We supply machine-tending cells, and our customers load heavy castings into lathes and mills by hoist.
We want a six-axis industrial robot arm to do that work, built in our own plant.

1. Volume: 400 a year.
2. Payload: 70 kg including the gripper, with its centre of mass 200 mm in front of the tool face and on the tool axis. The arm must hold it in any pose for as long as the machine takes.
3. Reach: 2,110 mm from the vertical axis to the wrist centre. Machines stand all round the arm, so there may be no dead sector.
4. Speed: at least 100 degrees/s on the three main axes and 200 degrees/s on the three wrist axes.
5. Accuracy: back to a taught point within 0.1 mm, approached the same way each time.
6. Mass: 600 kg at most. It bolts to our floor plates, with M20 anchors on a 500 mm square.
7. Tools: our grippers have six M8 screws on a 118 mm circle, an 8 mm pin on that circle and a 104 mm spigot up to 6 mm long. They need two 6 mm air lines and a 24 V socket on the arm.
8. Supply: our 400 V cabinet, which contains the servo drives and is not part of this order. Its two cables end in size 24B plugs.
9. Environment: coolant splash and chips, IP54.
10. Safety: the arm holds its pose when power fails. A trapped person can be freed with the cabinet dead. A runaway of a main axis, at full speed and load, must be stopped mechanically without breaking the main structure.
11. Cost: works cost of EUR 15,000 or less, without the cabinet.
12. Our plant: we are machine builders. This volume will not pay for dies or moulds, and our boring tools end at 100 mm diameter.

## Design

**What 70 kg does at full stretch**

The load weighs 687 N. Its centre is 209 + 200 = 409 mm from the wrist centre, so J5 carries 687 × 0.409 = 281 N m, or about 295 with the wrist's own weight. J4 sees the same when the wrist is bent square.

For the reach I take a 200 mm shoulder offset, an 850 mm lower arm, and a forearm of 1,045 mm set 175 mm above the elbow axis. The last two make 1,060 mm in a straight line, and the sum is 2,110 mm. At J2 the load alone gives 687 × 2.319 = 1,590 N m. The links bring that to about 3,320. J3 needs about 1,480.

J1 carries no weight but all the inertia. The load alone holds ½ × 70 × (2.52 × 2.53)² = 1.4 kJ at 145 degrees/s, and with the links about 2.5 kJ.

**No balancer, no parallel link**

A balancer would relieve J2, but a 35 N m motor through 156:1 at 80 % gives 4,370 N m, and the reducer is rated at 3,700. That covers 3,320 without one.

A parallel link would bring the J3 drive down to the shoulder. It would take 31.5 kg off the elbow, which is 31.5 × 9.81 × 0.85 = 263 N m, or 8 % of J2's load. For that it adds a rod and more bearings to seal. The plain chain wins.

The lower arm stands on one side only. Each reducer has its own main bearings, so a second cheek would add a bearing and a line-boring job.

**Wrist motors at the wrist**

All three wrist motors could sit behind the elbow and drive through nested shafts and bevel gears. Placed near their joints, the J5 and J6 motors of 3.6 kg each cost J2 about 127 N m, or 4 %. That is cheaper than the shafts.

On its own axis the J5 motor would stick out 166 mm from the cheek. It lies across the forearm instead, and drives by a 15 mm toothed belt. J6 uses a 26:34 spur pair.

**Torque, axis by axis**

| Axis | Holds, N m | Motor gives | Rated at joint | Speed, degrees/s |
|---|---|---|---|---|
| J1 | inertia only | 2,050 | 1,960 | 145 |
| J2 | 3,320 | 4,370 | 3,700 | 115 |
| J3 | 1,480 | 1,870 | 1,600 | 135 |
| J4 | 295 | 400 | 400 | 225 |
| J5 | 295 | 403 | 343 | 225 |
| J6 | none, load on axis | 271 | 270 | 280 |

The cost aim settles the bought parts. J4, J5 and J6 share one 80-frame motor, J5 and J6 share one reducer size, and J1 and J3 share a 130-frame flange.

Friction under class 12.9 screws carries the torque from link to link. J3 has the least in hand: 12 M12 × 65 kN × 0.15 × 0.062 m = 7.2 kN m, against a 4.0 kN m peak. A pilot centres each link. A dowel in a slot 0.08 mm wider and 1 mm longer only clocks it, so the two cannot fight.

**Iron below, aluminium above**

Each kilogram at the wrist centre costs J2 19 N m, so the elbow housing and forearm are A356-T6. Base, turret and lower arm are ductile iron, which is more than twice as stiff and lies near the axes. The wrist body is iron too. Its one-sided web sees an estimated 80 to 100 MPa, reversed at every J1 start, which I do not trust cast aluminium to survive. The iron web's own fatigue strength must still be worked out.

At 400 a year without dies, these six are cored sand castings, with draft, machining stock and milled seats. Welded boxes would need no patterns but far more labour. Seats above 100 mm in the castings are beyond our boring tools. Those of the J1 to J4 reducer cases, and of the J1 to J3 outputs and motors, are milled with the 0.08 mm of play that this needs; 0.04 would be too tight. The J5 and J6 pilots are exactly 100 mm and are bored with 0.04. The J1 gear's bearing may have only 0.02, so it is an 80 × 100 × 10, whose seat we can bore. A 90 × 115 × 13 would need a milled one.

Gears are hobbed from 16MnCr5, case-hardened and ground on their seats. Tubes, adapter, cap and tool flange are turned. Covers and brackets are laser-cut from three sheet thicknesses, gaskets are cut from NBR sheet, and the one awkward cable saddle is printed in nylon.

**Stopping a runaway**

A fixed J1 post would lose the width of post and dog: 50 mm at 216 mm radius, about 13 degrees. A swinging lever lets the turret pass 180 degrees both ways and stops it at 181.

The drive's peak puts about 45 kN on the crush cup behind the lever. That is 144 MPa in its 313 mm² wall, which mild steel bears once the rim has bedded in. In a runaway the cup should fold at about 135 kN over 18.5 mm, which takes 2.5 kJ.

J2 has soft aluminium pads that crush at about 100 kN over 12 mm, for 1.2 kJ. J3 has a steel pin whose neck bends. All are cheap to change, and should spare the castings if the drive lets go, though the rotors' energy must still be added. If it still pushes with 45 kN, the cup must fold at 135 + 45 = 180 kN or more, as a longer fold would let the dog slip past the lever. Lever, dog and base must then bear a third more; pads and pin must be worked out likewise. The pin brakes J3 with 2.2 / 0.039 × 0.146 = 8 kN m, twice the drive's peak, so the J4 bearing's tilt must be worked out for that too.

**Twenty leads and hoses through a turning shoulder**

A cable loop outside would snag on the machines around the arm. J1 is therefore hollow, with a 60 mm tube for 18 leads and two hoses, and its motor stands beside the axis. About a metre of loose harness in the base takes the twist.

From the turret the harness runs in conduit, through the hollow lower arm, and round the elbow to the air unions and the 24 V socket. The wrist leads pass through J4, held by a gland at each end about 0.6 m apart. At J5 a ribbed sleeve has 252 mm free where the ends of travel need 237.

**Holding, and letting go**

Every motor has a spring-applied brake. J3 has the least in hand: 16 × 156 = 2,500 N m against 1,480. To free a person, a hand-held unit with its own 24 V and an enabling switch plugs into a box on the turret and has a button for each brake. The box's board has no supply, so a fault there cannot drop the arm. Opening any of J2 to J5 can drop the arm or its load, so the unit must open those in short pulses, with the drop per pulse to be tested. Over a trapped person even a pulse presses harder, so the robot's instructions have a hoist carry the arm first.

**Building and servicing it**

1. Screw the J1 reducer into the turret, lower both on the base and screw them from below.
2. Fit the cable tube, J1 motor, J2 drive and lower arm.
3. Build the elbow on the bench with its drives, then hang it on the arm.
4. Fit adapter, forearm, J5 reducer, wrist body, J6 reducer and flange.
5. Fit the J5 motor, tension its belt, fit the J6 motor, and lay in the harness with its plugs on.
6. Fill with grease, close the covers (J5's grease plugs lie under the belt cover) with a bead of sealant under those that have no gasket, and set each axis with a 6 mm key in its two zero notches.

Belt, encoder cells and wrist leads are each reached under one screwed cover.

**Check against the brief**

1. Volume: sand castings, cut sheet and bar work need no dies or moulds. Whether our machines have the hours for 6 × 400 = 2,400 castings a year is to be worked out.
2. Payload: met. J3 is tightest, at 1,480 of 1,600 N m. The load makes 1,010 of that, so J3 allows links a quarter heavier, and J2 a fifth.
3. Reach and full circle: met, 2,110 mm and 180 degrees each way.
4. Speed: met. The slowest main axis does 115 degrees/s and the slowest wrist axis 225. Lifting at full stretch, J2 needs 3,320 × 1.745 / 0.8 = 7.2 kW at 100 degrees/s, of its motor's 7.5 kW, so 115 there is a short overload.
5. Return within 0.1 mm: to be tested. Tooth play in the J1 spur pair can show as 0.19 mm at the tool when the approach is reversed, and as 0.21 if the motor sits 0.04 mm off in its seat.
6. Mass and anchors: met, 522 kg, with four 24 mm holes on the 500 mm square.
7. Tools: met, with six M8 threads and an 8 mm pin hole on 118 mm, a 104 mm recess 6 mm deep, and two 6 mm air unions and a 24 V socket on the elbow. The circle is no ISO 9409-1 size, so catalogue tools need an adapter plate.
8. Supply: met as to voltage and size, with 400 V motors and two 24B sockets. The cabinet's builder must confirm their inserts and pins.
9. IP54: missed until the floor plate's weep hole is plugged, and then to be tested. The covers on base and forearm have gaskets, and shafts have lip seals. The lower arm's covers, the wrist cap and the turret's conduit plate lie on milled seats without a gasket. These go on with a bead of sealant, which the seams of the brake board's box get too. The floor plate's open 5 mm weep hole admits the 1 mm wire that IP5X bars, so it needs a drain plug.
10. Safety: pose holding met. Release is missed until its hand-held unit is designed and tested. The runaway stop is missed too: the stops are worked out by hand, too weak against a drive that still pushes, and to be tested once they are stronger.
11. Cost: EUR 15,000 is not shown, and every part must be priced. Shared motors and reducers, sand castings and flat sheet serve it.
12. Plant limits: met as to dies, moulds and boring tools. The castings' seats above 100 mm are milled, with 0.08 mm of play. The J2 and J3 input gears can therefore lie 0.04 + 0.04 = 0.08 mm off their reducers' axes, and the reducers' maker must say whether they may.

Weak spots remain. The J4 bearing takes an estimated 3,460 N m of tilt when J1 and J3 peak together, against about 4,400 allowed, which the supplier must confirm. A hard J1 start at full reach may sway the tool by about 1.6 mm, and the time it takes to settle within 0.1 is to be tested. The turret's collar and the lower arm's J2 hub may hold some porosity. One carries the J1 stop dog and the other all of J2's torque, so the foundry must feed both better, and first castings must be cut open.

The model that follows still lacks the stronger stops, the release unit and the drain plug. Five things hold up its release:

1. Strengthen the runaway stops, then test them.
2. Design the release unit, then test the drop per pulse.
3. Have the reducers' maker answer for the J2 and J3 input gears, and J4's for the tilt.
4. Plug the weep hole, prove the castings sound and the wrist's web strong enough, then test IP54 and the return within 0.1 mm.
5. Price the arm, and work out our machines' hours.

design.py (build123d, millimetres) builds the pieces and their assembly, and ends with product, the parts list, where each made piece names the folder of its shop programs. Its other words: bodies: what moves as one, the first standing still; joins: how the copies of a body hold; joints: a tree, each at 0 in the pose drawn; stops: copies that meet at the end of a range; couples: gears, screws, belts and cables; followers: pushed along until they touch; cables: drawn only; order: each copy with the way it comes from, and how far; show: about six seconds of the product at work; stands: false if it is held, hung or bolted down; mounted: what a wall, door or bench holds; pushed: stays until it is moved on; carries: the load of its use; yearly: how many are made in a year; spec: the ratings, loads, sizes and flows of such a product; drives: what moves each axis; tools: tool points with their payload. Part 1 of 5:

FILE: design.py
import math
from collections import namedtuple
from functools import cache

from build123d import *


# Axes. The robot faces -x, and the lower arm lies on the +y side.
J2_AHEAD, J2_HEIGHT = 200, 570
ARM_LENGTH = 850
ELBOW_OFFSET, FOREARM_LENGTH = 175, 1045
FLANGE_REACH = 209
ARM_LEAN, FOREARM_RISE, FLANGE_RISE = 38.2, 40.4, 6.2

# Shop sizes
STOCK = 3
DRAFT = 1.5
LEAD, POINTED_DRILLS = 0.8, 25  # larger drills end flat
PLAY, BEARING_SLIP, SEAL_SQUEEZE = 0.04, 0.02, 0.12
LARGEST_BORED, MILLED_PLAY = 100, 0.08  # larger seats are finished with an end mill
DOWEL_TRAVEL = 1  # a link's dowel slot is this much longer than wide
EDGE_BREAK = 0.3  # on the open edges of milled faces, cut by the programs
CORD, CORD_GROOVE, CORD_CHAMFER = 2, 1.55, 1.4  # ISO 3601 O-rings: in a groove, or in a chamfer of 1.4 cords
SHEET, PLATE, THICK_PLATE = 1.9, 3.04, 4.76
GASKET, GASKET_GAP = 1, 0.85
PITCH = {3: 0.5, 4: 0.7, 5: 0.8, 6: 1, 8: 1.25, 10: 1.5, 12: 1.75, 16: 2}
CLEARANCE = {3: 3.4, 4: 4.5, 5: 5.5, 6: 6.6, 8: 9, 10: 11, 12: 13.5, 16: 17.5}
CAP_HEAD = {3: (5.5, 2.5), 4: (7, 3), 5: (8.5, 4), 6: (10, 5), 8: (13, 6), 10: (16, 8), 12: (18, 10), 16: (24, 14)}  # ISO 4762: head, key
COUNTERBORE = {4: 8, 5: 10, 6: 11, 8: 15, 10: 18, 12: 20, 16: 26}
FITTING, FITTING_PITCH, FITTING_SPACING, FITTING_LENGTH, FITTING_BORE = 32, 1.5, 48, 26, 26.5  # split M32x1.5 conduit fittings
PLUG, PLUG_PITCH, PLUG_SEAT, PLUG_WASHER = 10, 1, 18, 1  # DIN 908 M10x1, on a DIN 7603 ring
GLAND_LENGTH = 42
NOTCH, ZERO_PLATE_SIZE = 6, (24, 12)  # a 6 gauge key drops into the two notches of an axis at its zero

# Servo motors: frame, flange, spigot and shaft to the usual 180, 130 and 80 servo flanges
Motor = namedtuple("Motor", "frame flange length cap cap_length spigot spigot_length circle screw shaft shaft_length key key_top end_screw kg")
J1_MOTOR = Motor(130, 14, 225, 82, 40, 110, 6, 145, 8, 24, 55, 8, 15, 8, 14)
J2_MOTOR = Motor(180, 18, 227, 90, 49, 114.3, 4, 200, 12, 35, 79, 10, 20.5, 12, 27)
J3_MOTOR = J1_MOTOR._replace(length=188, kg=11.5)
WRIST_MOTOR = Motor(80, 8, 152, 72, 14, 70, 3, 90, 5, 19, 35, 6, 12, 6, 3.6)

BoltCircle = namedtuple("BoltCircle", "count circle screw")
Reducer = namedtuple("Reducer", "output nose nose_at flange flange_at seat pilot length bore case_screws head_at output_screws dowel kg")
J1_REDUCER = Reducer(250, 286, 12, 335, 40, 74, 286, 102, 76, BoltCircle(12, 312, 12), 40, BoltCircle(9, 180, 16), 12, 50)
J2_REDUCER = Reducer(220, 250, 12, 295, 57, 87, 250, 131, 56, BoltCircle(16, 272, 12), 57, BoltCircle(12, 170, 16), 12, 42)
J3_REDUCER = Reducer(160, 186, 10, 230, 56, 81, 186, 104, 42, BoltCircle(12, 208, 10), 56, BoltCircle(12, 124, 12), 10, 20)
J4_REDUCER = Reducer(160, 186, 8, 220, 27, 55, 180, 80, 62, BoltCircle(12, 201, 8), 41, BoltCircle(8, 96, 10), 8, 18)
WRIST_REDUCER = Reducer(94, 127, 4, 138, 30, 57, 100, 69, 26, BoltCircle(12, 114, 6), 37, BoltCircle(12, 71, 8), 6, 4.2)
J1_RATIO, J2_RATIO, J3_RATIO, J4_RATIO, J5_RATIO, J6_RATIO = 34.86, 156, 156, 55, 105, 81

# Spur stages and belt
Stage = namedtuple("Stage", "module pinion wheel width")
J1_STAGE, J4_STAGE, J6_STAGE = Stage(2.5, 22, 90, 24), Stage(2, 26, 74, 18), Stage(1.5, 26, 34, 16)
J1_CENTRES, J4_CENTRES, J6_CENTRES = (s.module * (s.pinion + s.wheel) / 2 for s in (J1_STAGE, J4_STAGE, J6_STAGE))
BACKLASH = 0.06  # of the module, on each gear
BELT_PITCH, BELT_WIDTH, BELT_BACK, BELT_LINE = 5, 15, 1.7, 0.57  # HTD 630-5M-15
MOTOR_TEETH, INPUT_TEETH, BELT_CENTRES = 28, 42, 227.5
PULLEY_FACE, PULLEY_RIM, GROOVE, GROOVE_DEPTH, TOOTH_TIP = 17, 2, 3.3, 2.2, 0.5  # ISO 13050 H5M grooves, with their rounded tips
INPUT_BEARING, INPUT_SEAL = (20, 37, 9), (20, 30, 5)  # 6904 and DIN 3760, on the J5 input shaft

# Hollow axes: centre gear on the reducer's input sleeve, ball bearing, lip seal and cable tube
Hollow = namedtuple("Hollow", "tube bore sleeve sleeve_end screws bearing seal waves strip")
J1_HOLLOW = Hollow(70, 60.325, 150, 125, BoltCircle(6, 132, 6), (80, 100, 10), (70, 90, 10), 7, 0.8)
J4_HOLLOW = Hollow(40, 31.75, 104, 116, BoltCircle(6, 88, 6), (50, 65, 7), (40, 52, 7), 5, 0.5)
GEAR_RECESS, GEAR_SHOULDER, WAVE_GAP, WAVE_FREE = 3, 3, 2, 3  # the wave washers' fitted and free heights

# Leads: diameter, socket (0 power, 1 signal), place on the connector plate, bundle if it goes on to the arm, and offset in that or in the trunk
Lead = namedtuple("Lead", "d socket pin bundle offset")
POWER_LEADS = {"J1": Lead(12, 0, (-22, 32), None, (1, -17.5)), "J2": Lead(14, 0, (-37, 32), None, (-12, -11)), "J3": Lead(12, 0, (-7, 32), 0, (0, -6)),
               "J4": Lead(7.5, 0, (7, 32), 0, (-7.5, 2.5)), "J5": Lead(7.5, 0, (22, 32), 0, (0, 8)), "J6": Lead(7.5, 0, (37, 32), 0, (7.5, 2.5))}
SIGNAL_LEADS = {"J1": Lead(6, 1, (-42, -32), None, (0, -6.5)), "J2": Lead(6, 1, (-30, -32), None, (-20, -3)), "J3": Lead(6, 1, (-18, -32), 1, (-7.2, 0)),
                "J4": Lead(6, 1, (-6, -32), 1, (-3.6, 6.2)), "J5": Lead(6, 1, (6, -32), 1, (3.6, 6.2)), "J6": Lead(6, 1, (18, -32), 1, (7.2, 0))}
BRAKE_LEAD, USER_LEAD = Lead(7, 0, (-49, 22), None, (11.5, -16.5)), Lead(7, 1, (30, -32), 1, (0, 0))
EARTH_LEADS = {"turret": Lead(4, 0, (50, 32), None, (17.5, -13)), "lower arm": Lead(3.6, 0, (45, 22), 1, (9, -5.2)),
               "elbow": Lead(3.6, 0, (45, 42), 1, (9, 5.2)), "forearm": Lead(3.6, 0, (45, 46), 1, (0, 10.4))}
AIR_INLETS = [(96, 48), (96, 20)]
HOSES = [Lead(6, 1, inlet, 1, (u, -6.2)) for inlet, u in zip(AIR_INLETS, (3.6, -3.6))]
TRUNK_LEADS = [*POWER_LEADS.values(), *SIGNAL_LEADS.values(), BRAKE_LEAD, USER_LEAD, *EARTH_LEADS.values(), *HOSES]
BUNDLES, CONDUIT, CONDUIT_BEND = ((-7, 9), (12, -1)), 34.5, 105  # the arm's two bundles in the trunk, and their two-part NW29 conduits
SLEEVE, SLEEVE_Y, SLEEVE_BEND = 18, 7, 54  # the ribbed NW14 sleeve of the J6 leads, which lie 13.5 wide in it
WRIST_BUNDLE = {("J5", 0): (4.5, 0), ("J6", 0): (-4.5, 0), ("J5", 1): (0, -7), ("J6", 1): (0, 7), "earth": (6.5, 7)}  # places on the J4 axis

# Base
BASE_SIDE, BASE_CORNER, ANCHOR_SQUARE, ANCHOR_HOLE = 580, 50, 500, 24  # M20 anchors
FOOT, FOOT_HEIGHT, BASE_PARTING, PLATE_TOP, PAD_TOP, PAD_WIDTH = 125, 5, 20, 34, 39, 100
DOME_RADIUS, DOME_TOP, BASE_WALL = 257, 163, 11
NECK_RADIUS, J1_FACE, NECK_UNDER, PILOT_DEPTH = 138, 195, 169, 6
BOX_FRONT, BOX_HALF, BOX_FLOOR, BOX_TOP, BOX_BACK, BOX_SLOPE, TUNNEL_HALF = 266, 149, 18, 211, 392, 9, 100
BAY_HALF, BAY_FACE, BAY_TOP = 112, 288, 143
LIFTING_THREAD, LIFTING_OFFSET, PAD_LAND = 12, 22, 315  # two threads beside each anchor, in a milled land that starts this far out
LEVER_SEAT, LEVER_THICK, LEVER_WIDTH, CHEEK_TOP, CHEEK_HALF, CHEEK_RIB, CHEEK_RIBS = 213, 37, 40, 250, (110, 82), 10, (267, 299)
LEVER_X, LEVER_LENGTH, LEVER_TAIL, LEVER_NOSE, NOSE_WIDTH, NOSE_STEP, ROOF_UNDER = 338, 138, (22, 19.5), (30, 73), 18, 53, 183
LEVER_PIN, PIN_LENGTH, PIN_SUNK, PIN_SCREW, PIN_THREAD = 20, 40, 20, 16, 22
LEVER_SWING, LEVER_CRASH = 15, 32.5  # it meets a crush cup, and has crushed it
CRUSH_CUP, CRUSH_BORE, CRUSH_LENGTH, CRUSH_FLOOR, CRUSH_ARM, CRUSH_ANGLE, CRUSH_HEIGHT = 32, 25, 32, 4, 66, 21, 20
DRAIN_Z, DRAIN_Y, DRAIN_RECESS = 158, -155, 48
DRAIN_PORT, DRAIN_WAY, DRAIN_RING = 117, 6, 12
FLOOR_COVER, FLOOR_SEAT, WEEP_HOLE = 526, 12, 5

# Turret
SKIRT_RADIUS, SKIRT_BOTTOM, SKIRT_WALL, COLLAR_RADIUS = 180, 170, 9, 196
DECK_RADIUS, DECK_UNDER, DECK_RIM, DECK_TOP, TURRET_WALL, TUBE_BOSS_TOP = 255, 315, 336, 367, 12, 381
J1_MOTOR_ANGLE, J1_PAD, J1_DOG_RADIUS, J1_DOG_HALF = -60, 392, 232, 17
RING_RADIUS, CUP_OUTER, CUP_INNER, CUP_FLOOR, J2_PAD, RING_FACE = 183, 178, 167, 85, 70, 183
J2_FACE = 232
GUSSET_FRONT, GUSSET_BACK, RIM_FLAT_ANGLE = 50, 125, 213
HARNESS_HOLE, HARNESS_WINDOW, HARNESS_PAD, HARNESS_FACE, REAR_STOP_ANGLE = (54, 416), (86, 42), (120, 64), 128, 85
STOP_ANGLE, STOP_RADIUS, STOP_Y, STOP_PAD = 156, 228, 162, (44, 40, 26)
PAD_WALL, PAD_CELL, PAD_FLOOR = 3, 10, 5
JUNCTION_AT, JUNCTION_SIZE = 241, (44, 120, 126)

# Lower arm, from J2 along x
ARM_INNER, ARM_PARTING, ARM_WALL, ARM_WAIST, J3_HUB, J3_HUB_FACE = 185, 217, 9, 103, 120, 133
J3_FACE = 166
J2_WEB, J2_COVER_SEAT, J2_WELL = 254, 280, 216
J3_WEB, J3_COVER_SEAT, J3_WELL = 186, 234, 160
PORTS, PORT_BORE, PORT_COVER = ((300, 304), (660, 272)), 84, 124
J3_ZERO_ANGLE, J3_ZERO_RADIUS = 205, 148
J3_LUGS = [(142, 168, 110, 160, 185, J3_HUB_FACE + 2), (164, 200, 110, 134, 185, J3_HUB_FACE + 4), (198, 219, 110, 170, 185, J3_HUB_FACE + 3)]  # angles, radii, root and top

# Elbow housing, from J3; the forearm points to -x
ELBOW_HUB, ELBOW_NEAR, ELBOW_FAR, J3_PAD = 127, 50, 130, 2
ELBOW_FLOOR = 70
FLARE_RADIUS, FLARE_ANGLE, FLARE_WALL = 120, 192, 12
J4_SEAT, BARREL_RADIUS, ELBOW_BACK, J4_PAD = -215, 113, -72, -121
USER_PAD, USER_X = -117, -201
DOG_ANGLE, DOG_RADIUS, DOG_FLOOR, DOG_ROOT, DOG_TOP = 143, 146, 44, 104, 152  # the stop pin meets the arm's lugs 2 degrees past each end of J3
DOG_SHANK, DOG_NECK, DOG_KEEPER, BUFFER = 36, 25, 29, (35, 18)

# Forearm, from the wrist centre back along x
FOREARM_ROOT, ROOT_RADIUS, ROOT_FRONT, ROOT_WEB, ROOT_PILOT = 756, 109, 722, 738, 76
CHEEK_RADIUS, CHEEK_FACE, CHEEK_STEP, CHEEK_BACK, TUBE_RADIUS, TUBE_BORE = 79, 100, 135, 155, 76, 60
BELT_ROOM_END, BELT_ROOM_HALF, BELT_RIM, BELT_FLOOR, CHEEK_WEB = 297, (57, 52), 14, 106, 129
BELT_WAY_X, BELT_WAY = 75, (110, 80)  # the floor is milled under both spans of the belt
WINDOW_X, WINDOW_Y, WINDOW = 655, 95, (84, 38)
SLIDE, SLIDE_SCREWS, BLOCK_X, BLOCK = (124, 90, 10), (106, 56), 146, (12, 40, 13)
LEAD_PAD, LEAD_SCREWS_X, J5_ZERO_ANGLE = 55, 136, -29
GLAND_X, GLAND_REACH, GLAND_HALF, GLAND_SCREWS = 302, 90, 25, [(0, -17), (0, 17)]  # the bracket that holds the wrist's leads on the axis

# Wrist, from its centre; the flange points to -x
WRIST_HUB, WRIST_NEAR, WRIST_FAR, WRIST_WEB, J6_PAD, CAP_FLAT, CAP_THICK = 76, 28, 70, 31, -62, -57, 12
NOSE_GAP, SADDLE_X, SADDLE, SADDLE_SCREWS, J6_ZERO_ANGLE = 1, -44, (14, 102, 20.5), 92, 135
SADDLE_OFFSET, SADDLE_SKEW = -24, 20  # where the sleeve crosses the saddle, so that both ends of J5 need the same length
FLANGE_D, FLANGE_RIM, FLANGE_RECESS, FLANGE_BORE, TOOL_CIRCLE = 134, 18, (104, 6), 40, 118
FLANGE_THICK, FLANGE_WEB, FLANGE_HUB = 22, 19, 120

J1_SEAT = J1_FACE + J1_REDUCER.seat
J2_SEAT = J2_FACE - J2_REDUCER.seat
J3_SEAT = J3_FACE - J3_REDUCER.seat
J4_FACE = J4_SEAT - J4_REDUCER.seat
J5_FACE = CHEEK_FACE - WRIST_REDUCER.seat
J6_FACE = FLANGE_WEB - FLANGE_REACH
J6_SEAT = J6_FACE + WRIST_REDUCER.seat
J1_GEAR = J1_FACE + J1_HOLLOW.sleeve_end - GEAR_RECESS
J4_GEAR = J4_FACE + J4_HOLLOW.sleeve_end - GEAR_RECESS
J6_GEAR = J6_PAD - WRIST_MOTOR.shaft_length - 1
J1_BEARING = J1_GEAR + J1_STAGE.width + GEAR_SHOULDER
J4_BEARING = J4_GEAR + J4_STAGE.width + GEAR_SHOULDER
ADAPTER_FRONT = FOREARM_ROOT - FOREARM_LENGTH
J5_BACK = J5_FACE + WRIST_REDUCER.length + 2
BELT_Y = CHEEK_WEB + 2

SHOULDER = Pos(-J2_AHEAD, 0, J2_HEIGHT)
ARM = SHOULDER * Rot(0, ARM_LEAN - 90, 0)
ELBOW = Pos((ARM * Pos(ARM_LENGTH, 0, 0)).position) * Rot(0, FOREARM_RISE, 0)
FOREARM = ELBOW * Pos(-FOREARM_LENGTH, 0, ELBOW_OFFSET)
WRIST = FOREARM * Rot(0, FLANGE_RISE - FOREARM_RISE, 0)
RADIAL = Rot(0, 0, J1_MOTOR_ANGLE)


def sin(degrees):
    return math.sin(math.radians(degrees))


def cos(degrees):
    return math.cos(math.radians(degrees))


def tan(degrees):
    return math.tan(math.radians(degrees))


def on_x(x, y=0, z=0, way=1):
    return Plane((x, y, z), x_dir=(0, 1, 0), z_dir=(way, 0, 0)).location


def on_y(y, x=0, z=0, way=1):
    return Plane((x, y, z), x_dir=(1, 0, 0), z_dir=(0, way, 0)).location


def on_z(z, x=0, y=0, way=1):
    return Plane((x, y, z), x_dir=(1, 0, 0), z_dir=(0, 0, way)).location


def ring(count, circle, start=None):
    start = 180 / count if start is None else start
    return [(circle / 2 * cos(start + 360 * k / count), circle / 2 * sin(start + 360 * k / count)) for k in range(count)]


def bolts(pattern):
    return ring(pattern.count, pattern.circle)


def corners(width, height):
    return [(u * width / 2, v * height / 2) for u, v in ((1, 1), (-1, 1), (-1, -1), (1, -1))]


def dowel_spot(reducer):
    """The dowel that clocks a link on a reducer's output."""
    return [((reducer.output_screws.circle / 2 + (17 if reducer is J4_REDUCER else 6 if reducer is WRIST_REDUCER else 0)), 0)]


def outline(points):
    """A closed sketch through (u, v) or (u, v, corner radius)."""
    with BuildSketch() as sketch:
        Polygon(*[p[:2] for p in points], align=None)
        for u, v, radius in (p for p in points if len(p) > 2):
            fillet(sketch.vertices().sort_by_distance((u, v, 0))[0], radius)
    return sketch.sketch


def oblong(u0, u1, v0, v1, radius=0):
    return outline([(u, v, radius) if radius else (u, v) for u, v in ((u0, v0), (u1, v0), (u1, v1), (u0, v1))])


def panel(width, height, radius, v=0):
    return oblong(-width / 2, width / 2, v - height / 2, v + height / 2, radius)


def stadium(u0, r0, u1, r1):
    """Two circles on the u axis, and their tangents."""
    s = (r0 - r1) / (u1 - u0)
    c = math.sqrt(1 - s * s)
    with BuildSketch() as sketch:
        with BuildLine():
            Line((u0 + r0 * s, -r0 * c), (u1 + r1 * s, -r1 * c))
            ThreePointArc((u1 + r1 * s, -r1 * c), (u1 + r1, 0), (u1 + r1 * s, r1 * c))
            Line((u1 + r1 * s, r1 * c), (u0 + r0 * s, r0 * c))
            ThreePointArc((u0 + r0 * s, r0 * c), (u0 - r0, 0), (u0 + r0 * s, -r0 * c))
        make_face()
    return sketch.sketch


def prism(place, shape, height, mode=Mode.ADD, taper=0):
    """Extrudes a sketch or a list of points from a place, along its z."""
    face = (outline(shape) if isinstance(shape, list) else shape).face()
    face = face if face.normal_at().Z * height > 0 else -face
    return extrude(place * face, amount=abs(height), taper=taper, mode=mode)


def along_x(shape_yz, x0, x1, mode=Mode.ADD, taper=0):
    return prism(on_x(x0), shape_yz, x1 - x0, mode, taper)


def along_y(shape_xz, y0, y1, mode=Mode.ADD, taper=0):
    return prism(on_y(y0, way=-1), shape_xz, y0 - y1, mode, taper)


def along_z(shape_xy, z0, z1, mode=Mode.ADD, taper=0):
    return prism(on_z(z0), shape_xy, z1 - z0, mode, taper)


def spun(profile, place=Location(), mode=Mode.ADD):
    """Revolves (radius, height) points about the z of a place."""
    face = (outline(profile) if isinstance(profile, list) else profile).face()
    return revolve(place * Plane.XZ.location * face, Plane(place).location.z_axis, mode=mode)


def boss(place, d, height, mode=Mode.ADD, edge=0):
    """A drafted round boss that ends at a place and reaches back into its wall."""
    return spun([(0, 0), (d / 2, 0, edge) if edge else (d / 2, 0), (d / 2 + height * tan(DRAFT), -height), (0, -height)], place, mode)


def blend(part, radius):
    """A casting's fillet round the root of the feature that was added last."""
    fillet(part.edges(Select.NEW), radius)


def tube(bore, d, z0, z1, mode=Mode.ADD):
    return spun([(bore / 2, z0), (d / 2, z0), (d / 2, z1), (bore / 2, z1)], mode=mode)


# Machined features. A place's z points out of the metal.
Recess = namedtuple("Recess", "name floor width height radius depth lead fit")
Holes = namedtuple("Holes", "name top points d depth thread thread_depth pitch counterbore sunk reamed")


def faced(name, floor, d, depth=STOCK + 1):
    return Recess(name, floor, d, d, d / 2, depth, 0, False)


def pocket(name, floor, width, height, radius, depth=STOCK + 1):
    return Recess(name, floor, width, height, radius, depth, 0, False)


def seat(name, floor, d, depth, lead=LEAD):
    return Recess(name, floor, d, d, d / 2, depth, lead, True)


def spigot_seat(name, floor, d, depth, lead=LEAD):
    """For a bought spigot, which is PLAY under its size. A seat too large for our boring tools is milled, and is wider."""
    return seat(name, floor, d + MILLED_PLAY - PLAY if d > LARGEST_BORED else d, depth, lead)


def gate_land(floor, width, depth):
    """The flat that is left where a casting's gate is milled off; the place lies on the skin, with x pointing out."""
    return pocket("gate land", floor * Pos(13, 0), 30, width, 10, depth)


def zero_notch(name, floor, length, depth):
    """A slot for the gauge key, along the x of its floor."""
    return pocket(name, floor, length, NOTCH, 2.5, depth)


def dowel_slot(name, face, reducer, depth):
    """The pilot alone centres a link, and the dowel only clocks it, in a slot that points at the axis."""
    width = reducer.dowel + MILLED_PLAY
    return pocket(name, face * Pos(*dowel_spot(reducer)[0], -depth), width + DOWEL_TRAVEL, width, width / 2, depth)


def gear_bearing_seat(axis, hollow):
    """From the mouth inward: a sliding seat for the centre gear's bearing and its wave washer, and the tube's seal. The axis points at the reducer."""
    bearing, seal = hollow.bearing[2] + WAVE_GAP, hollow.seal[2]
    return [
        faced("bearing boss", axis, hollow.bearing[1] + 30),
        seat("centre gear bearing", axis * Pos(0, 0, -bearing), hollow.bearing[1] + BEARING_SLIP, bearing),
        seat("tube seal", axis * Pos(0, 0, -bearing - seal), hollow.seal[1], seal),
    ]


def drilled(name, top, points, d, depth, reamed=False):
    return Holes(name, top, points, d, depth, 0, 0, 0, 0, 0, reamed)


def cleared(name, top, points, screw, depth, sunk=0):
    return Holes(name, top, points, CLEARANCE[screw], depth, 0, 0, 0, COUNTERBORE[screw] if sunk else 0, sunk, False)


def tapped(name, top, points, thread, depth):
    pitch = PITCH[thread]
    return Holes(name, top, points, round(thread - pitch + 0.01, 1), depth + math.ceil(2.5 * pitch), thread, depth, pitch, 0, 0, False)


def plug_port(name, top, depth):
    """A spot-faced port for a screw plug; top is 2 above the seat."""
    return Holes(name, top, [(0, 0)], PLUG - PLUG_PITCH, depth, PLUG, 13 if depth > 19 else depth - 1.5, PLUG_PITCH, PLUG_SEAT, 2, False)


def hole_profile(h):
    steps = [(h.counterbore, h.sunk), (h.thread, h.thread_depth), (h.d, h.depth)]
    points, level = [(0, STOCK if h.counterbore else 0)], STOCK if h.counterbore else 0
    for d, depth in (s for s in steps if s[0]):
        points += [(d / 2, level), (d / 2, -depth)]
        level = -depth
    return points + [(0, level - (h.d / 2 / tan(70) if h.d <= POINTED_DRILLS else 0))]


def machine(features):
    """Cuts a list of machined features from the part that is being built."""
    for f in features:
        if isinstance(f, Holes):
            drill = spun(hole_profile(f), mode=Mode.PRIVATE)
            add([f.top * Pos(u, v) * drill for u, v in f.points], mode=Mode.SUBTRACT)
        elif f.width == f.height == 2 * f.radius:
            mouth = [(f.radius, f.depth - f.lead), (f.radius + f.lead, f.depth)] if f.lead else [(f.radius, f.depth)]
            spun([(0, 0), (f.radius, 0), *mouth, (0, f.depth)], f.floor, Mode.SUBTRACT)
        elif f.height == 2 * f.radius:
            prism(f.floor, stadium(f.radius - f.width / 2, f.radius, f.width / 2 - f.radius, f.radius), f.depth, Mode.SUBTRACT)
        else:
            prism(f.floor, oblong(-f.width / 2, f.width / 2, -f.height / 2, f.height / 2, f.radius), f.depth, Mode.SUBTRACT)


def motor_cord(motor):
    return 1 if motor is WRIST_MOTOR else 1.5


def face_ring(reducer):
    """The outside of the O-ring that closes a reducer's bore against its link."""
    return reducer.bore + 16


def ring_recess(face, d):
    return faced("O-ring recess", face * Pos(0, 0, -CORD_GROOVE), d, CORD_GROOVE)


def motor_seat(name, face, motor, bore, depth, thread_depth):
    """Spigot seat with its O-ring chamfer, pinion way and corner threads of a servo flange."""
    sunk = motor.spigot_length + 1
    return [
        spigot_seat(f"{name} spigot", face * Pos(0, 0, -sunk), motor.spigot, sunk, CORD_CHAMFER * motor_cord(motor)),
        faced(f"{name} shaft way", face * Pos(0, 0, -depth), bore, depth - sunk),
        tapped(f"{name} screws", face, ring(4, motor.circle), motor.screw, thread_depth),
    ]


# Base

BOX_FACE = on_x(BOX_BACK, 0, BOX_FLOOR) * Rot(-BOX_SLOPE, 0, 0) * Pos(0, 98)
PLATE_SCREWS = corners(264, 160) + [(0, 80), (0, -80)]
BAY = on_y(BAY_FACE, 0, 88)
BAY_SCREWS = corners(200, 70)
BASE_EARTH = on_z(NECK_UNDER, 66, 0, -1) * Rot(0, 0, -90)
TUBE_CORD = 1.5
J1_ZERO = on_x(-189, 0, SKIRT_BOTTOM - 3 - ZERO_PLATE_SIZE[1] / 2, -1) * Rot(0, 0, 180)
ZERO_SCREWS = [(-8, 0), (8, 0)]
LEVER_AT = on_z(LEVER_SEAT, LEVER_X)
CRUSH_REACH = CRUSH_LENGTH + (LEVER_WIDTH / 2 - (CRUSH_ARM - CRUSH_CUP / 2) * sin(CRUSH_ANGLE - LEVER_SWING)) / cos(CRUSH_ANGLE - LEVER_SWING)
CRUSH_WAYS = [LEVER_AT * Rot(0, 0, -s * CRUSH_ANGLE) * Pos(-CRUSH_ARM, s * CRUSH_REACH) * Rot(0, 0, 90 - s * 90) for s in (1, -1)]
CRUSH_SEATS = [way * on_y(0, 0, CRUSH_HEIGHT, -1) for way in CRUSH_WAYS]
DRAIN = on_y(DRAIN_Y, 0, DRAIN_Z, -1)
FLOOR, FLOOR_SCREWS = on_z(FLOOR_SEAT, way=-1), ring(12, FLOOR_COVER - 16)


def dome_profile(inset, below, above):
    with BuildSketch() as sketch:
        with BuildLine():
            arc = ThreePointArc((DOME_RADIUS - inset, PLATE_TOP), (214 - inset * 0.8, 118 - inset * 0.6), (166 - inset * 0.5, DOME_TOP - inset))
            Polyline(arc @ 1, *above, *below, arc @ 0)
        make_face()
    return sketch.sketch


def box_side(inset, stock=0):
    back = BOX_BACK - inset + stock
    return [(BOX_FRONT + inset, BOX_FLOOR + inset), (back - inset * tan(BOX_SLOPE), BOX_FLOOR + inset),
            (back - (BOX_TOP - inset - BOX_FLOOR) * tan(BOX_SLOPE), BOX_TOP - inset), (BOX_FRONT + inset, BOX_TOP - inset)]


@cache
def base_room():
    """The hollow under the dome, with the cable tunnel, connector box and battery bay."""
    w = BASE_WALL
    with BuildPart() as room:
        under = NECK_UNDER - STOCK
        spun(dome_profile(w, [(0, -10), (DOME_RADIUS - w + 1, -10)], [(120, DOME_TOP - w), (112, under), (33, under), (32, J1_FACE + 20), (0, J1_FACE + 20)]))
        along_y([(150, PLATE_TOP + 6), (BOX_FRONT + 20, PLATE_TOP + 6), (BOX_FRONT + 20, 180), (150, 140)], w - TUNNEL_HALF, TUNNEL_HALF - w)
        along_y([(*p, 8) for p in box_side(w + 1, -4)], w - BOX_HALF, BOX_HALF - w)
        prism(BOX_FACE * Pos(0, 0, -24), oblong(-116, 116, -66, 66, 12), 34)
        along_x(oblong(-CHEEK_HALF[0] - 10, CHEEK_HALF[0] + 10, ROOF_UNDER, BOX_TOP + 10, 8), BOX_FRONT, BOX_BACK, Mode.SUBTRACT)  # the thick roof under the J1 stop
        boss(on_z(ROOF_UNDER - 30, LEVER_X, way=-1), 2 * LEVER_PIN - 2, 45, Mode.SUBTRACT, 4)
        along_y(oblong(-86, 86, PLATE_TOP + 8, BAY_TOP - w, 10), 120, BAY_FACE - w)
        prism(BAY * Pos(0, 0, -20), oblong(-76, 76, -38, 38, 10), 30)
        spun([(0, -46), (18, -46), (20, -16), (DRAIN_RECESS / 2 + w, -10), (DRAIN_RECESS / 2 + w + 3, 90), (0, 90)], DRAIN, Mode.SUBTRACT)
    return room.part


@cache
def base_casting():
    half = BASE_SIDE / 2
    with BuildPart() as part:
        for z in (-STOCK, PAD_TOP + STOCK):
            along_z(oblong(-half, half, -half, half, BASE_CORNER), BASE_PARTING, z, taper=DRAFT)
        prism(on_z(PAD_TOP) * Rot(0, 0, 45), panel(2 * PAD_LAND, 2 * PAD_LAND, 0), 10, Mode.SUBTRACT, -30)
        for turn in (0, 90, 180, 270):
            bay = PAD_WIDTH / 2 / cos(45)
            prism(Rot(0, 0, turn) * on_z(PLATE_TOP), [(bay, 0), (half + 10, half + 10 - bay), (half + 10, bay - half - 10)], 10, Mode.SUBTRACT)
        along_z(oblong(FOOT - half, half - FOOT, -half - 5, half + 5), -10, FOOT_HEIGHT, Mode.SUBTRACT)
        along_z(oblong(-half - 5, half + 5, FOOT - half, half - FOOT), -10, FOOT_HEIGHT, Mode.SUBTRACT)
        top = J1_FACE + PILOT_DEPTH
        spun(dome_profile(0, [(0, 20), (DOME_RADIUS, 20)], [(NECK_RADIUS + 5, DOME_TOP), (NECK_RADIUS, DOME_TOP + 5), (NECK_RADIUS - 1, top), (0, top)]))
        blend(part, 4)
        along_y([(150, 20), (BOX_FRONT + 5, 20), (BOX_FRONT + 5, 191), (150, 155)], -TUNNEL_HALF, TUNNEL_HALF)
        along_y(box_side(0, STOCK), -BOX_HALF, BOX_HALF)
        blend(part, 3)
        along_y(oblong(-BAY_HALF, BAY_HALF, 20, BAY_TOP), 120, BAY_FACE + STOCK)
        (foot, crown), (front, rear), root = CHEEK_HALF, CHEEK_RIBS, BOX_TOP - 2
        for s in (1, -1):  # cheeks of the J1 stop: two ribs, the web between them and a buttress behind
            for x0, x1, inset in ((front, front + CHEEK_RIB, 0), (rear, rear + CHEEK_RIB, 0), (front, rear, 7)):
                along_x([(s * 50, root), (s * (foot - inset), root), (s * (crown - inset), CHEEK_TOP), (s * 51, CHEEK_TOP)], x0, x1)
            along_y([(rear, root), (LEVER_X + 8, root), (rear + 20, CHEEK_TOP - 2), (rear, CHEEK_TOP - 2)], s * 41, s * 72)
        for end, width in ((LEVER_X + LEVER_TAIL[0], 42), (rear + CHEEK_RIB, 52)):  # the lever's seat
            along_z(oblong(front, end, -width, width), root, LEVER_SEAT + STOCK)
        along_y([(-196, 132), (-196, 153), (-189, 153), (-189, SKIRT_BOTTOM - 3), (-160, SKIRT_BOTTOM - 3), (-160, 150)], -17, 17)  # J1 zero block
        add(base_room(), mode=Mode.SUBTRACT)
        boss(DRAIN, 23, 24)
        spun([(0, 0), (DRAIN_RECESS / 2, 0), (DRAIN_RECESS / 2 + 3, 90), (0, 90)], DRAIN, Mode.SUBTRACT)
    return part.part


ANCHORS = corners(ANCHOR_SQUARE, ANCHOR_SQUARE)
# It is lifted with J2 at 40 and J3 at -60: its centre of mass is then 600 high and 60 from the J1 axis, well inside these points
LIFTING_POINTS = [spot for s in (1, -1) for spot in corners(ANCHOR_SQUARE + 2 * s * LIFTING_OFFSET, ANCHOR_SQUARE - 2 * s * LIFTING_OFFSET)]
BASE_CLAMPS = corners(300, 544) + [(-272, -140), (-272, 140)]
BASE_CUTS = [
    *[pocket("foot", on_z(0, u, v, -1), 150, 150, 10) for u, v in corners(BASE_SIDE - FOOT, BASE_SIDE - FOOT)],
    faced("floor cover seat", FLOOR, FLOOR_COVER + 3, FLOOR_SEAT + 1),
    tapped("floor cover screws", FLOOR, FLOOR_SCREWS, 5, 9),
    faced("screw face under the neck", on_z(NECK_UNDER, way=-1), 212),
    seat("cable tube mouth", on_z(NECK_UNDER + 4, way=-1), J1_HOLLOW.tube + 2, 4, CORD_CHAMFER * TUBE_CORD),
    tapped("earth screw", BASE_EARTH, [(0, 0)], 6, 10),
    cleared("J1 output screws", on_z(NECK_UNDER, way=-1), bolts(J1_REDUCER.output_screws), J1_REDUCER.output_screws.screw, 34),
    tapped("cable tube screws", on_z(NECK_UNDER, way=-1), ring(4, 92), 6, 12),
    spigot_seat("J1 output seat", on_z(J1_FACE), J1_REDUCER.output, PILOT_DEPTH),
    ring_recess(on_z(J1_FACE), face_ring(J1_REDUCER)),
    ring_recess(on_z(J1_FACE, 0, -DRAIN_PORT), DRAIN_RING),
    seat("cable tube seat", on_z(NECK_UNDER - 0.5), J1_HOLLOW.tube + 2, J1_FACE + 0.5 - NECK_UNDER, 0),
    dowel_slot("J1 dowel slot", on_z(J1_FACE), J1_REDUCER, 15),
    drilled("drain way", on_z(J1_FACE), [(0, -DRAIN_PORT)], DRAIN_WAY, 40),
    drilled("anchor holes", on_z(PAD_TOP), ANCHORS, ANCHOR_HOLE, PAD_TOP + 2),
    *[pocket("anchor land", Rot(0, 0, turn) * on_z(PAD_TOP, PAD_LAND + 40), 90, PAD_WIDTH + 20, 10) for turn in (45, 135, 225, 315)],
    tapped("lifting threads", on_z(PAD_TOP), LIFTING_POINTS, LIFTING_THREAD, PAD_TOP + 4),
    drilled("floor dowels", on_z(PAD_TOP), corners(ANCHOR_SQUARE - 44, ANCHOR_SQUARE - 44), 6, PAD_TOP + 2),
    drilled("clamping holes", on_z(PLATE_TOP), BASE_CLAMPS, 7, PLATE_TOP - 2),
    pocket("stop lever seat", LEVER_AT * Pos(-24, 0), 116, 88, 10, CHEEK_TOP + 1 - LEVER_SEAT),
    *[pocket("stop lever way", LEVER_AT * Rot(0, 0, turn) * Pos(-40, 0), 150, LEVER_WIDTH, 10, CHEEK_TOP + 1 - LEVER_SEAT) for turn in (LEVER_CRASH, -LEVER_CRASH)],
    *[pocket("crush cup seat", way * Pos(0, -20), CRUSH_CUP + 13, 40, 6.5, CHEEK_TOP + 1 - LEVER_SEAT) for way in CRUSH_WAYS],
    *[tapped("crush cup screw", place, [(0, 0)], 5, 8) for place in CRUSH_SEATS],
    zero_notch("J1 zero notch", on_z(SKIRT_BOTTOM - 8, -189), 14, 6),
    tapped("zero plate screws", J1_ZERO, ZERO_SCREWS, 3, 6),
    seat("pivot seat", LEVER_AT * Pos(0, 0, -PIN_SUNK), LEVER_PIN, PIN_SUNK, 0.5),
    tapped("pivot thread", LEVER_AT * Pos(0, 0, -PIN_SUNK), [(0, 0)], PIN_SCREW, PIN_THREAD + 3),
    plug_port("J1 drain", DRAIN, 40),
    gate_land(on_z(PAD_TOP + 1, -200, BASE_SIDE / 2, -1) * Rot(0, 0, -90), 90, PAD_TOP + 5),
    pocket("connector face", BOX_FACE, 2 * BOX_HALF + 16, 216, 10),
    pocket("battery lid face", BAY, 2 * BAY_HALF + 16, 180, 10),
    tapped("connector plate screws", BOX_FACE, PLATE_SCREWS, 5, 8),
    tapped("battery lid screws", BAY, BAY_SCREWS, 5, 10),
    tapped("rating plate holes", on_y(-BOX_HALF, 320, 92, -1), corners(78, 56), 4, 5),
]


@cache
def make_base():
    with BuildPart() as part:
        add(base_casting())
        machine(BASE_CUTS)
    return part.part


# Turret

STOP = SHOULDER * Rot(0, -STOP_ANGLE, 0) * on_x(-STOP_PAD[2], STOP_Y, STOP_RADIUS)
REAR_STOP = SHOULDER * Rot(0, REAR_STOP_ANGLE, 0) * on_x(STOP_PAD[2], STOP_Y, STOP_RADIUS, -1) * Rot(0, 0, 180)  # meets the arm's lug 2 degrees past the end of J2
STOP_SCREWS = [(-9, 0), (9, 0)]
CONDUIT_SEAT, CONDUIT_SCREWS = on_y(HARNESS_FACE, *HARNESS_HOLE), corners(HARNESS_PAD[0] - 16, HARNESS_PAD[1] - 16)
DECK_PARTING = (DECK_UNDER + DECK_RIM) / 2
JUNCTION_SCREWS = [(JUNCTION_AT - 18, v) for v in (-42, 42)]
TURRET_EARTH = on_z(DECK_TOP + 15, 130, 15) * Rot(0, 0, 180)
J1_SEAL = J1_BEARING + J1_HOLLOW.bearing[2] + WAVE_GAP


def motor_pad(place, circle, lobe, waist, height):
    """A four-lobed pad that ends at a place."""
    with BuildSketch() as sketch:
        Circle(waist / 2)
        Rectangle(circle * cos(45) + lobe * 0.4, circle * cos(45) + lobe * 0.4)
        with Locations(*ring(4, circle)):
            Circle(lobe / 2)
        fillet(sketch.vertices(), 5)
    prism(place, sketch.sketch, -height, taper=-DRAFT)


@cache
def turret_room():
    """The J1 gear room."""
    pilot, roof, bearing = J1_REDUCER.pilot / 2 - STOCK, DECK_TOP - TURRET_WALL, J1_HOLLOW.bearing[1] / 2
    with BuildPart() as room:
        spun([(0, J1_SEAT - 10), (pilot - 1, J1_SEAT - 10), (pilot, 304), (188, 304, 6), (206, 326, 6), (221, 328, 3), (191, roof, 6), (bearing + 14, roof, 4),
              (bearing + 12, J1_BEARING - STOCK), (34, J1_BEARING - STOCK), (33, TUBE_BOSS_TOP + 6), (0, TUBE_BOSS_TOP + 6)])
        spun([(0, 298), (30, 298), (38, 312), (37, J1_PAD - 20), (30, J1_PAD - 12), (29.5, J1_PAD + 8), (0, J1_PAD + 8)], RADIAL * Pos(J1_CENTRES, 0))
    return room.part


@cache
def shoulder_pocket():
    """Lightens the ring and its foot from the arm's side."""
    x2, z2 = -J2_AHEAD, J2_HEIGHT
    with BuildPart() as hollow:
        along_y([(x2 - 108, z2 - 98, 6), (-241, DECK_RIM + 2), (-88, DECK_RIM + 2), (x2 + 146, z2 - 84, 6)], -70, RING_FACE + 10)
        along_x([(-76, 330), (-16, 490), (200, 490), (200, 330)], -340, 0, Mode.INTERSECT)
        along_y([(-110, DECK_TOP + 1), (-29, DECK_TOP + 1, 8), (-29, 505), (-110, 460)], GUSSET_FRONT + TURRET_WALL, RING_FACE + 10)
        spun([(0, DECK_TOP + 1), (200, DECK_TOP + 1), (226, DECK_RIM + 11), (242, DECK_RIM + 11), (250, DECK_RIM + 18), (372, 480), (372, 600), (0, 600)], mode=Mode.INTERSECT)
        spun([(0, -110), (CUP_OUTER + 3, -110), (CUP_OUTER + 1, 200), (0, 200)], on_y(0, x2, z2), Mode.SUBTRACT)
        along_y(oblong(x2 - 100, x2 + 12, 320, 420), STOP_Y - STOP_PAD[1], RING_FACE + 10, Mode.SUBTRACT)  # backs the front J2 stop
        spun([(153, J2_SEAT + 10), (154, CUP_FLOOR + 13, 5), (166, CUP_FLOOR + 13, 5), (169, J2_SEAT + 10)], on_y(0, x2, z2))
        along_y(oblong(x2 - 36, x2 + 36, z2 + 140, z2 + 180), CUP_FLOOR, J2_SEAT + 20, Mode.SUBTRACT)  # feeds the J2 seat from the riser on the crown
    return hollow.part

@cache
def turret_casting():
    x2, z2 = -J2_AHEAD, J2_HEIGHT
    axis = on_y(0, x2, z2)
    with BuildPart() as part:
        with BuildPart() as cup:  # shoulder: ring, front wall and gusset, cut by the sweep of the cup's rim
            along_y([(x2 - 139, z2 - 108), (-249, 326), (-78, 326), (-78, 358), (x2 + 176, z2 - 20), (x2, z2)], -110, RING_FACE - 4)
            spun([(0, 320), (DECK_RADIUS - 3, 320), (DECK_RADIUS + 2, 345, 60), (390, 480), (390, 600), (0, 600)], mode=Mode.INTERSECT)
            spun([(0, -110), (CUP_OUTER - 2, -110), (CUP_OUTER, 103), (RING_RADIUS, 145), (RING_RADIUS, RING_FACE + STOCK), (0, RING_FACE + STOCK)], axis)
            along_y([(x2 + 94, z2 + 148), (96, 594, 90), (182, 338), (-100, 338)], GUSSET_FRONT, GUSSET_BACK)
            with BuildSketch(Plane.YZ.offset(-450)):
                with BuildLine():
                    rim = ThreePointArc((76, z2 + 195), (10, z2), (-98, 315))
                    Polyline(rim @ 1, (-200, 315), (-200, z2 + 195), rim @ 0)
                make_face()
            extrude(amount=700, mode=Mode.SUBTRACT)
            fillet([e for e in cup.edges(Select.NEW) if e.center().Z > 400 and e.center().X < x2 + 50], 3)
        skirt, lean = SKIRT_RADIUS - SKIRT_WALL, (J1_SEAT - SKIRT_BOTTOM) * tan(1.2)  # the skirt's draft, inside and out
        spun([(0, J1_SEAT - STOCK), (skirt - lean / 2, J1_SEAT - STOCK), (skirt + lean / 2, SKIRT_BOTTOM), (SKIRT_RADIUS - lean / 2, SKIRT_BOTTOM, 2), (SKIRT_RADIUS + lean / 2, J1_SEAT),
              (COLLAR_RADIUS - 0.6, J1_SEAT, 2), (COLLAR_RADIUS, 293, 8), (215, DECK_UNDER - 2, 8), (DECK_RADIUS - 0.3, DECK_UNDER, 4), (DECK_RADIUS, DECK_PARTING), (DECK_RADIUS - 0.3, DECK_RIM, 4),
              (230, DECK_RIM + 3, 6), (197, DECK_TOP, 10), (58, DECK_TOP, 4), (56, TUBE_BOSS_TOP, 3), (0, TUBE_BOSS_TOP)])
        motor_pad(RADIAL * on_z(J1_PAD + STOCK, J1_CENTRES), 196, 34, 168, 62)
        for u, v in JUNCTION_SCREWS:
            boss(RADIAL * on_z(J1_PAD + STOCK, u, v), 24, 60)
        boss(TURRET_EARTH * Pos(0, 0, STOCK), 20, 22)
        loft([on_z(SKIRT_BOTTOM + 1) * oblong(-189, -175, -12, 12), on_z(J1_SEAT + 2) * oblong(-191, -175, -17, 17)], ruled=True)  # J1 zero rib
        along_z(oblong(-J1_DOG_RADIUS, 10 - COLLAR_RADIUS, -J1_DOG_HALF, J1_DOG_HALF, 4), DECK_UNDER + 4, J1_SEAT + 1, taper=DRAFT)  # J1 stop dog
        blend(part, 5)
        along_z(oblong(x2 - 12, x2 + 12, 118, RING_FACE - 2, 8), z2 + 170, z2 + 196, taper=DRAFT)  # J2 zero boss
        blend(part, 3)
        block = [(-62, 0), (STOP_PAD[0] / 2 + 2, 0), (STOP_PAD[0] / 2 + 2, -16, 4), (-30, -58), (-62, -58)]
        prism(STOP * on_x(-STOP_PAD[1] / 2), block, STOP_PAD[1])
        spun([(0, CUP_FLOOR), (CUP_INNER - 1, CUP_FLOOR, 6), (CUP_INNER + 3, -120), (0, -120)], axis, Mode.SUBTRACT)
        blend(part, 3)
        motor_pad(on_y(J2_PAD - STOCK, x2, z2, -1), J2_MOTOR.circle, 44, 170, 24)
        blend(part, 6)
        pilot, back = J2_REDUCER.pilot / 2 - STOCK, J2_FACE - J2_REDUCER.length + 1
        spun([(0, J2_PAD - 10), (32, J2_PAD - 10), (33, 84), (70, 84, 5), (80, back, 5), (pilot - 1, back, 3), (pilot, J2_SEAT + STOCK), (RING_RADIUS - 13, J2_SEAT + STOCK, 5),
              (RING_RADIUS - 11, RING_FACE + 8), (0, RING_FACE + 8)], axis, Mode.SUBTRACT)
        along_y([(-16, DECK_TOP + 12, 8), (150, DECK_TOP + 12, 4), (16, 518, 14), (-16, 518, 8)], GUSSET_FRONT - 10, GUSSET_BACK - TURRET_WALL, Mode.SUBTRACT)
        along_y([(-26, 656, 6), (-12, 596, 8), (56, 596, 8), (52, 504, 8), (146, 410, 4), (86, 586, 70)], GUSSET_FRONT + TURRET_WALL, GUSSET_BACK + 10, Mode.SUBTRACT)
        prism(CONDUIT_SEAT * Pos(0, 0, STOCK), panel(*HARNESS_PAD, 12), -10, taper=-DRAFT)
        prism(CONDUIT_SEAT * Pos(0, 0, 10), panel(*HARNESS_WINDOW, 20), -40, Mode.SUBTRACT)
        add([turret_room(), shoulder_pocket()], mode=Mode.SUBTRACT)
        with BuildPart():  # rear stop block, tied into the gusset
            prism(REAR_STOP * on_x(-STOP_PAD[1] / 2), block, STOP_Y + STOP_PAD[1] / 2 - GUSSET_BACK + TURRET_WALL)
            spun([(0, 100), (RING_RADIUS - 8, 100), (RING_RADIUS - 8, 200), (0, 200)], axis, Mode.SUBTRACT)
    return part.part


J1_PAD_FACE = RADIAL * on_z(J1_PAD, J1_CENTRES)
J2_PAD_FACE = on_y(J2_PAD, -J2_AHEAD, J2_HEIGHT, -1)
J2_SEAT_FACE = on_y(J2_SEAT, -J2_AHEAD, J2_HEIGHT)
J1_FILL = on_z(DECK_TOP, -40, -150)
DECK_CLAMPS, TURRET_GATE = [(244 * cos(a), 244 * sin(a)) for a in (-15, 45, 100)], 10
J2_FILL = on_y(CUP_FLOOR, -J2_AHEAD + 108, J2_HEIGHT, -1)
TURRET_CUTS = [
    faced("J1 case seat", on_z(J1_SEAT, way=-1), J1_REDUCER.flange + 3),
    seat("J1 case pilot", on_z(J1_FACE + J1_REDUCER.length + 2, way=-1), J1_REDUCER.pilot, J1_REDUCER.length + 2 - J1_REDUCER.seat, 1),
    *gear_bearing_seat(on_z(J1_BEARING, way=-1), J1_HOLLOW),
    faced("tube way", on_z(TUBE_BOSS_TOP + 1, way=-1), J1_HOLLOW.tube + 4, TUBE_BOSS_TOP + 1 - J1_SEAL - J1_HOLLOW.seal[2]),
    zero_notch("J1 zero notch", on_z(SKIRT_BOTTOM + 14, -191, way=-1), 14, 14),
    zero_notch("J2 zero notch", on_z(J2_HEIGHT + 193, -J2_AHEAD, 150) * Rot(0, 0, 90), 76, 4),
    gate_land(Rot(0, 0, RIM_FLAT_ANGLE) * on_z(DECK_RIM + 3, DECK_RADIUS, 0, -1), 76, DECK_RIM - DECK_UNDER + 5)._replace(name="datum flat"),
    tapped("J1 case screws", on_z(J1_SEAT, way=-1), bolts(J1_REDUCER.case_screws), J1_REDUCER.case_screws.screw, 24),
    faced("J1 motor pad", J1_PAD_FACE, 236),
    *motor_seat("J1 motor", J1_PAD_FACE, J1_MOTOR, 68, 22, 18),
    tapped("junction box screws", RADIAL * on_z(J1_PAD), JUNCTION_SCREWS, 6, 14),
    faced("earth boss", TURRET_EARTH, 26),
    tapped("earth screw", TURRET_EARTH, [(0, 0)], 6, 10),
    plug_port("J1 fill", J1_FILL, 18),
    gate_land(Rot(0, 0, TURRET_GATE) * on_z(DECK_RIM + 3, DECK_RADIUS, 0, -1), 90, DECK_RIM - DECK_UNDER + 5),
    drilled("clamping holes", on_z(DECK_RIM + 6), DECK_CLAMPS, 6.6, 31),
    faced("ring face", on_y(RING_FACE, -J2_AHEAD, J2_HEIGHT), 2 * RING_RADIUS + 6),
    faced("J2 case seat", J2_SEAT_FACE, J2_REDUCER.flange + 5),
    seat("J2 case pilot", J2_SEAT_FACE * Pos(0, 0, J2_REDUCER.seat - J2_REDUCER.length - 1), J2_REDUCER.pilot, J2_REDUCER.length + 1 - J2_REDUCER.seat),
    tapped("J2 case screws", J2_SEAT_FACE, bolts(J2_REDUCER.case_screws), J2_REDUCER.case_screws.screw, 24),
    pocket("conduit plate seat", CONDUIT_SEAT, HARNESS_PAD[0] + 6, HARNESS_PAD[1] + 6, 12),
    tapped("conduit plate screws", CONDUIT_SEAT, CONDUIT_SCREWS, 5, 10),
    pocket("J2 motor pad", J2_PAD_FACE, 192, 192, 12),
    *motor_seat("J2 motor", J2_PAD_FACE, J2_MOTOR, 72, 16, 20),
    plug_port("J2 fill", J2_FILL, 22),
    *[tapped("stop pad screws", stop, STOP_SCREWS, 6, 14) for stop in (STOP, REAR_STOP)],
]


@cache
def make_turret():
    with BuildPart() as part:
        add(turret_casting())
        machine(TURRET_CUTS)
    return part.part


# Lower arm

ARM_EARTH = on_y(228, PORTS[0][0] - 16)  # inside, under the first port
J3_ZERO = on_y(J3_HUB_FACE + 5, ARM_LENGTH, way=-1) * Rot(0, 0, J3_ZERO_ANGLE) * Pos(J3_ZERO_RADIUS, 0) * Rot(0, 0, 90)


def arm_outline(inset):
    """Seen along the joints' axes: both hubs, and the waist that flares into them."""
    big, small, waist = RING_RADIUS - inset, J3_HUB - inset, ARM_WAIST - inset
    a, b = (big * sin(19), big * cos(19)), (ARM_LENGTH - small * sin(9), small * cos(9))
    knee, neck = (a[0] + (a[1] - waist - 4) / tan(19), waist + 4), (b[0] - (b[1] - waist + 2) / tan(9), waist - 2)
    with BuildSketch() as sketch:
        with BuildLine():
            for s in (1, -1):
                FilletPolyline(*[(u, s * v) for u, v in (a, knee, neck, b)], radius=420 + inset)
            ThreePointArc(a, (-big, 0), (a[0], -a[1]))
            ThreePointArc(b, (ARM_LENGTH + small, 0), (b[0], -b[1]))
        make_face()
    return sketch.sketch


def arm_side(inset):
    """Seen from the front: the beam arches out round the shoulder and in again to the elbow."""
    return [(-200, ARM_INNER + inset), (186, ARM_INNER + inset, 150), (270, 209 + inset, 200), (470, 200 + inset, 900), (1000, 148 + inset),
            (1000, 224 - inset), (850, 229 - inset, 500), (560, 284 - inset, 900), (200, 306 - inset, 700), (-50, 278 - inset, 500), (-200, 237 - inset)]


@cache
def arm_room():
    """The beam's hollow and its two harness ports."""
    with BuildPart() as room:
        along_y(arm_outline(ARM_WALL + 3), 140, 320)
        along_y(oblong(148, ARM_LENGTH - 50, -200, 200), 130, 330, Mode.INTERSECT)
        boss(on_y(320), 2 * RING_RADIUS - 6, 180, Mode.SUBTRACT)
        spun([(0, 130), (J3_HUB - 6, 130), (J3_HUB - 6, 172), (J3_WELL / 2 + 12, 186), (J3_WELL / 2 + 12, 214), (J3_HUB - 14, 222), (J3_HUB - 14, 320), (0, 320)], on_y(0, ARM_LENGTH), Mode.SUBTRACT)
        along_z(arm_side(ARM_WALL), -200, 200, Mode.INTERSECT)
        for x, y in PORTS:
            spun([(0, -40), (PORT_BORE / 2, -40), (PORT_BORE / 2, 10), (0, 10)], on_y(y, x))
        boss(ARM_EARTH * Pos(0, 0, STOCK), 20, 30, Mode.SUBTRACT, 2)
        along_z(oblong(170, 248, 170, 236, 8), -20, 200, Mode.SUBTRACT)  # backs the J2 stop lug
    return room.part


@cache
def arm_groove():
    """Clears the J2 reducer's flange and lightens the hub."""
    face = J2_FACE - PILOT_DEPTH
    with BuildPart() as groove:
        spun([(0, ARM_INNER - 6), (171, ARM_INNER - 6), (168, 266, 8), (128, 266, 8), (122, face), (0, face)], on_y(0))
        along_z([(-200, 170), (1000, 170), *arm_side(ARM_WALL + 3)[5:]], -200, 200, Mode.INTERSECT)
    return groove.part


def hub_lug(x, start, end, inner, outer, y0, y1):
    along_y([(x + r * cos(a), r * sin(a), 4) for r, a in ((inner, start), (outer, start), (outer, end), (inner, end))], y0, y1, taper=DRAFT)


@cache
def arm_casting():
    with BuildPart() as part:
        for y in (130, 316):
            loft([on_y(ARM_PARTING, way=-1) * arm_outline(0), on_y(y, way=-1) * arm_outline(abs(y - ARM_PARTING) * tan(DRAFT))], ruled=True)
        along_z(arm_side(0), -200, 200, Mode.INTERSECT)
        rim = [e for e in part.edges() if abs(e.tangent_at(0.5).Y) < 0.5 and abs((e @ 0.5).Y - ARM_PARTING) > 1 and arm_rim(e)]
        fillet(rim, 6)
        boss(on_y(J3_HUB_FACE, ARM_LENGTH, way=-1), 2 * J3_HUB - 8, 50, edge=2)
        blend(part, 6)
        spun([(0, 240), (156, 240), (J2_WELL / 2 + 20, J2_COVER_SEAT + STOCK), (0, J2_COVER_SEAT + STOCK)], on_y(0))
        boss(on_y(J3_COVER_SEAT + STOCK, ARM_LENGTH), J3_WELL + 38, 24)
        for x, y in PORTS:
            boss(on_y(y + STOCK, x), PORT_COVER + 2, 30)
        hub_lug(0, 7, 20, 202, 252, 212, 147)  # J2 stop lug
        blend(part, 6)
        boss(on_y(ARM_INNER - STOCK, way=-1), 2 * RING_RADIUS - 15, 2 * STOCK)  # stock on the hub's rim
        with BuildPart() as roots:  # the J3 stop lugs' fillets, as far as the beam's face reaches
            along_z(arm_side(0), -200, 200)
            for lug in J3_LUGS[::2]:
                hub_lug(ARM_LENGTH, *lug)
                blend(roots, 6)
            along_y(arm_outline(12) & oblong(ARM_LENGTH - 200, ARM_LENGTH - 60, -120, 120), J3_HUB_FACE, 190, Mode.INTERSECT)
        for lug in J3_LUGS:
            hub_lug(ARM_LENGTH, *lug)
        add([arm_room(), arm_groove()], mode=Mode.SUBTRACT)
        rim = J2_COVER_SEAT + STOCK + 0.5
        spun([(0, J2_WEB + STOCK), (J2_WELL / 2 - 1, J2_WEB + STOCK, 3), (J2_WELL / 2, rim), (133, rim), (134, 320), (0, 320)], on_y(0), Mode.SUBTRACT)
        face = J3_FACE - PILOT_DEPTH
        spun([(0, J3_HUB_FACE - 5), (102, J3_HUB_FACE - 5), (100, face, 4), (0, face)], on_y(0, ARM_LENGTH), Mode.SUBTRACT)
        spun([(0, J3_WEB + STOCK), (J3_WELL / 2 - 1, J3_WEB + STOCK, 3), (J3_WELL / 2, 245), (0, 245)], on_y(0, ARM_LENGTH), Mode.SUBTRACT)
    return part.part


def arm_rim(edge):
    """True for the edges between the beam's flanks and its two broad faces."""
    return abs(edge.tangent_at(0.3).Z) < 0.999 or abs(edge.tangent_at(0.7).Z) < 0.999


J2_COVER, J3_COVER = J2_WELL + 36, J3_WELL + 36
J2_DRAIN, J3_DRAIN = on_y(J2_WEB + 2), on_y(J3_WEB + 2, ARM_LENGTH)
ARM_CLAMPS = [(x, s * z) for x, z in ((0, 148), (ARM_LENGTH, 109)) for s in (1, -1)]
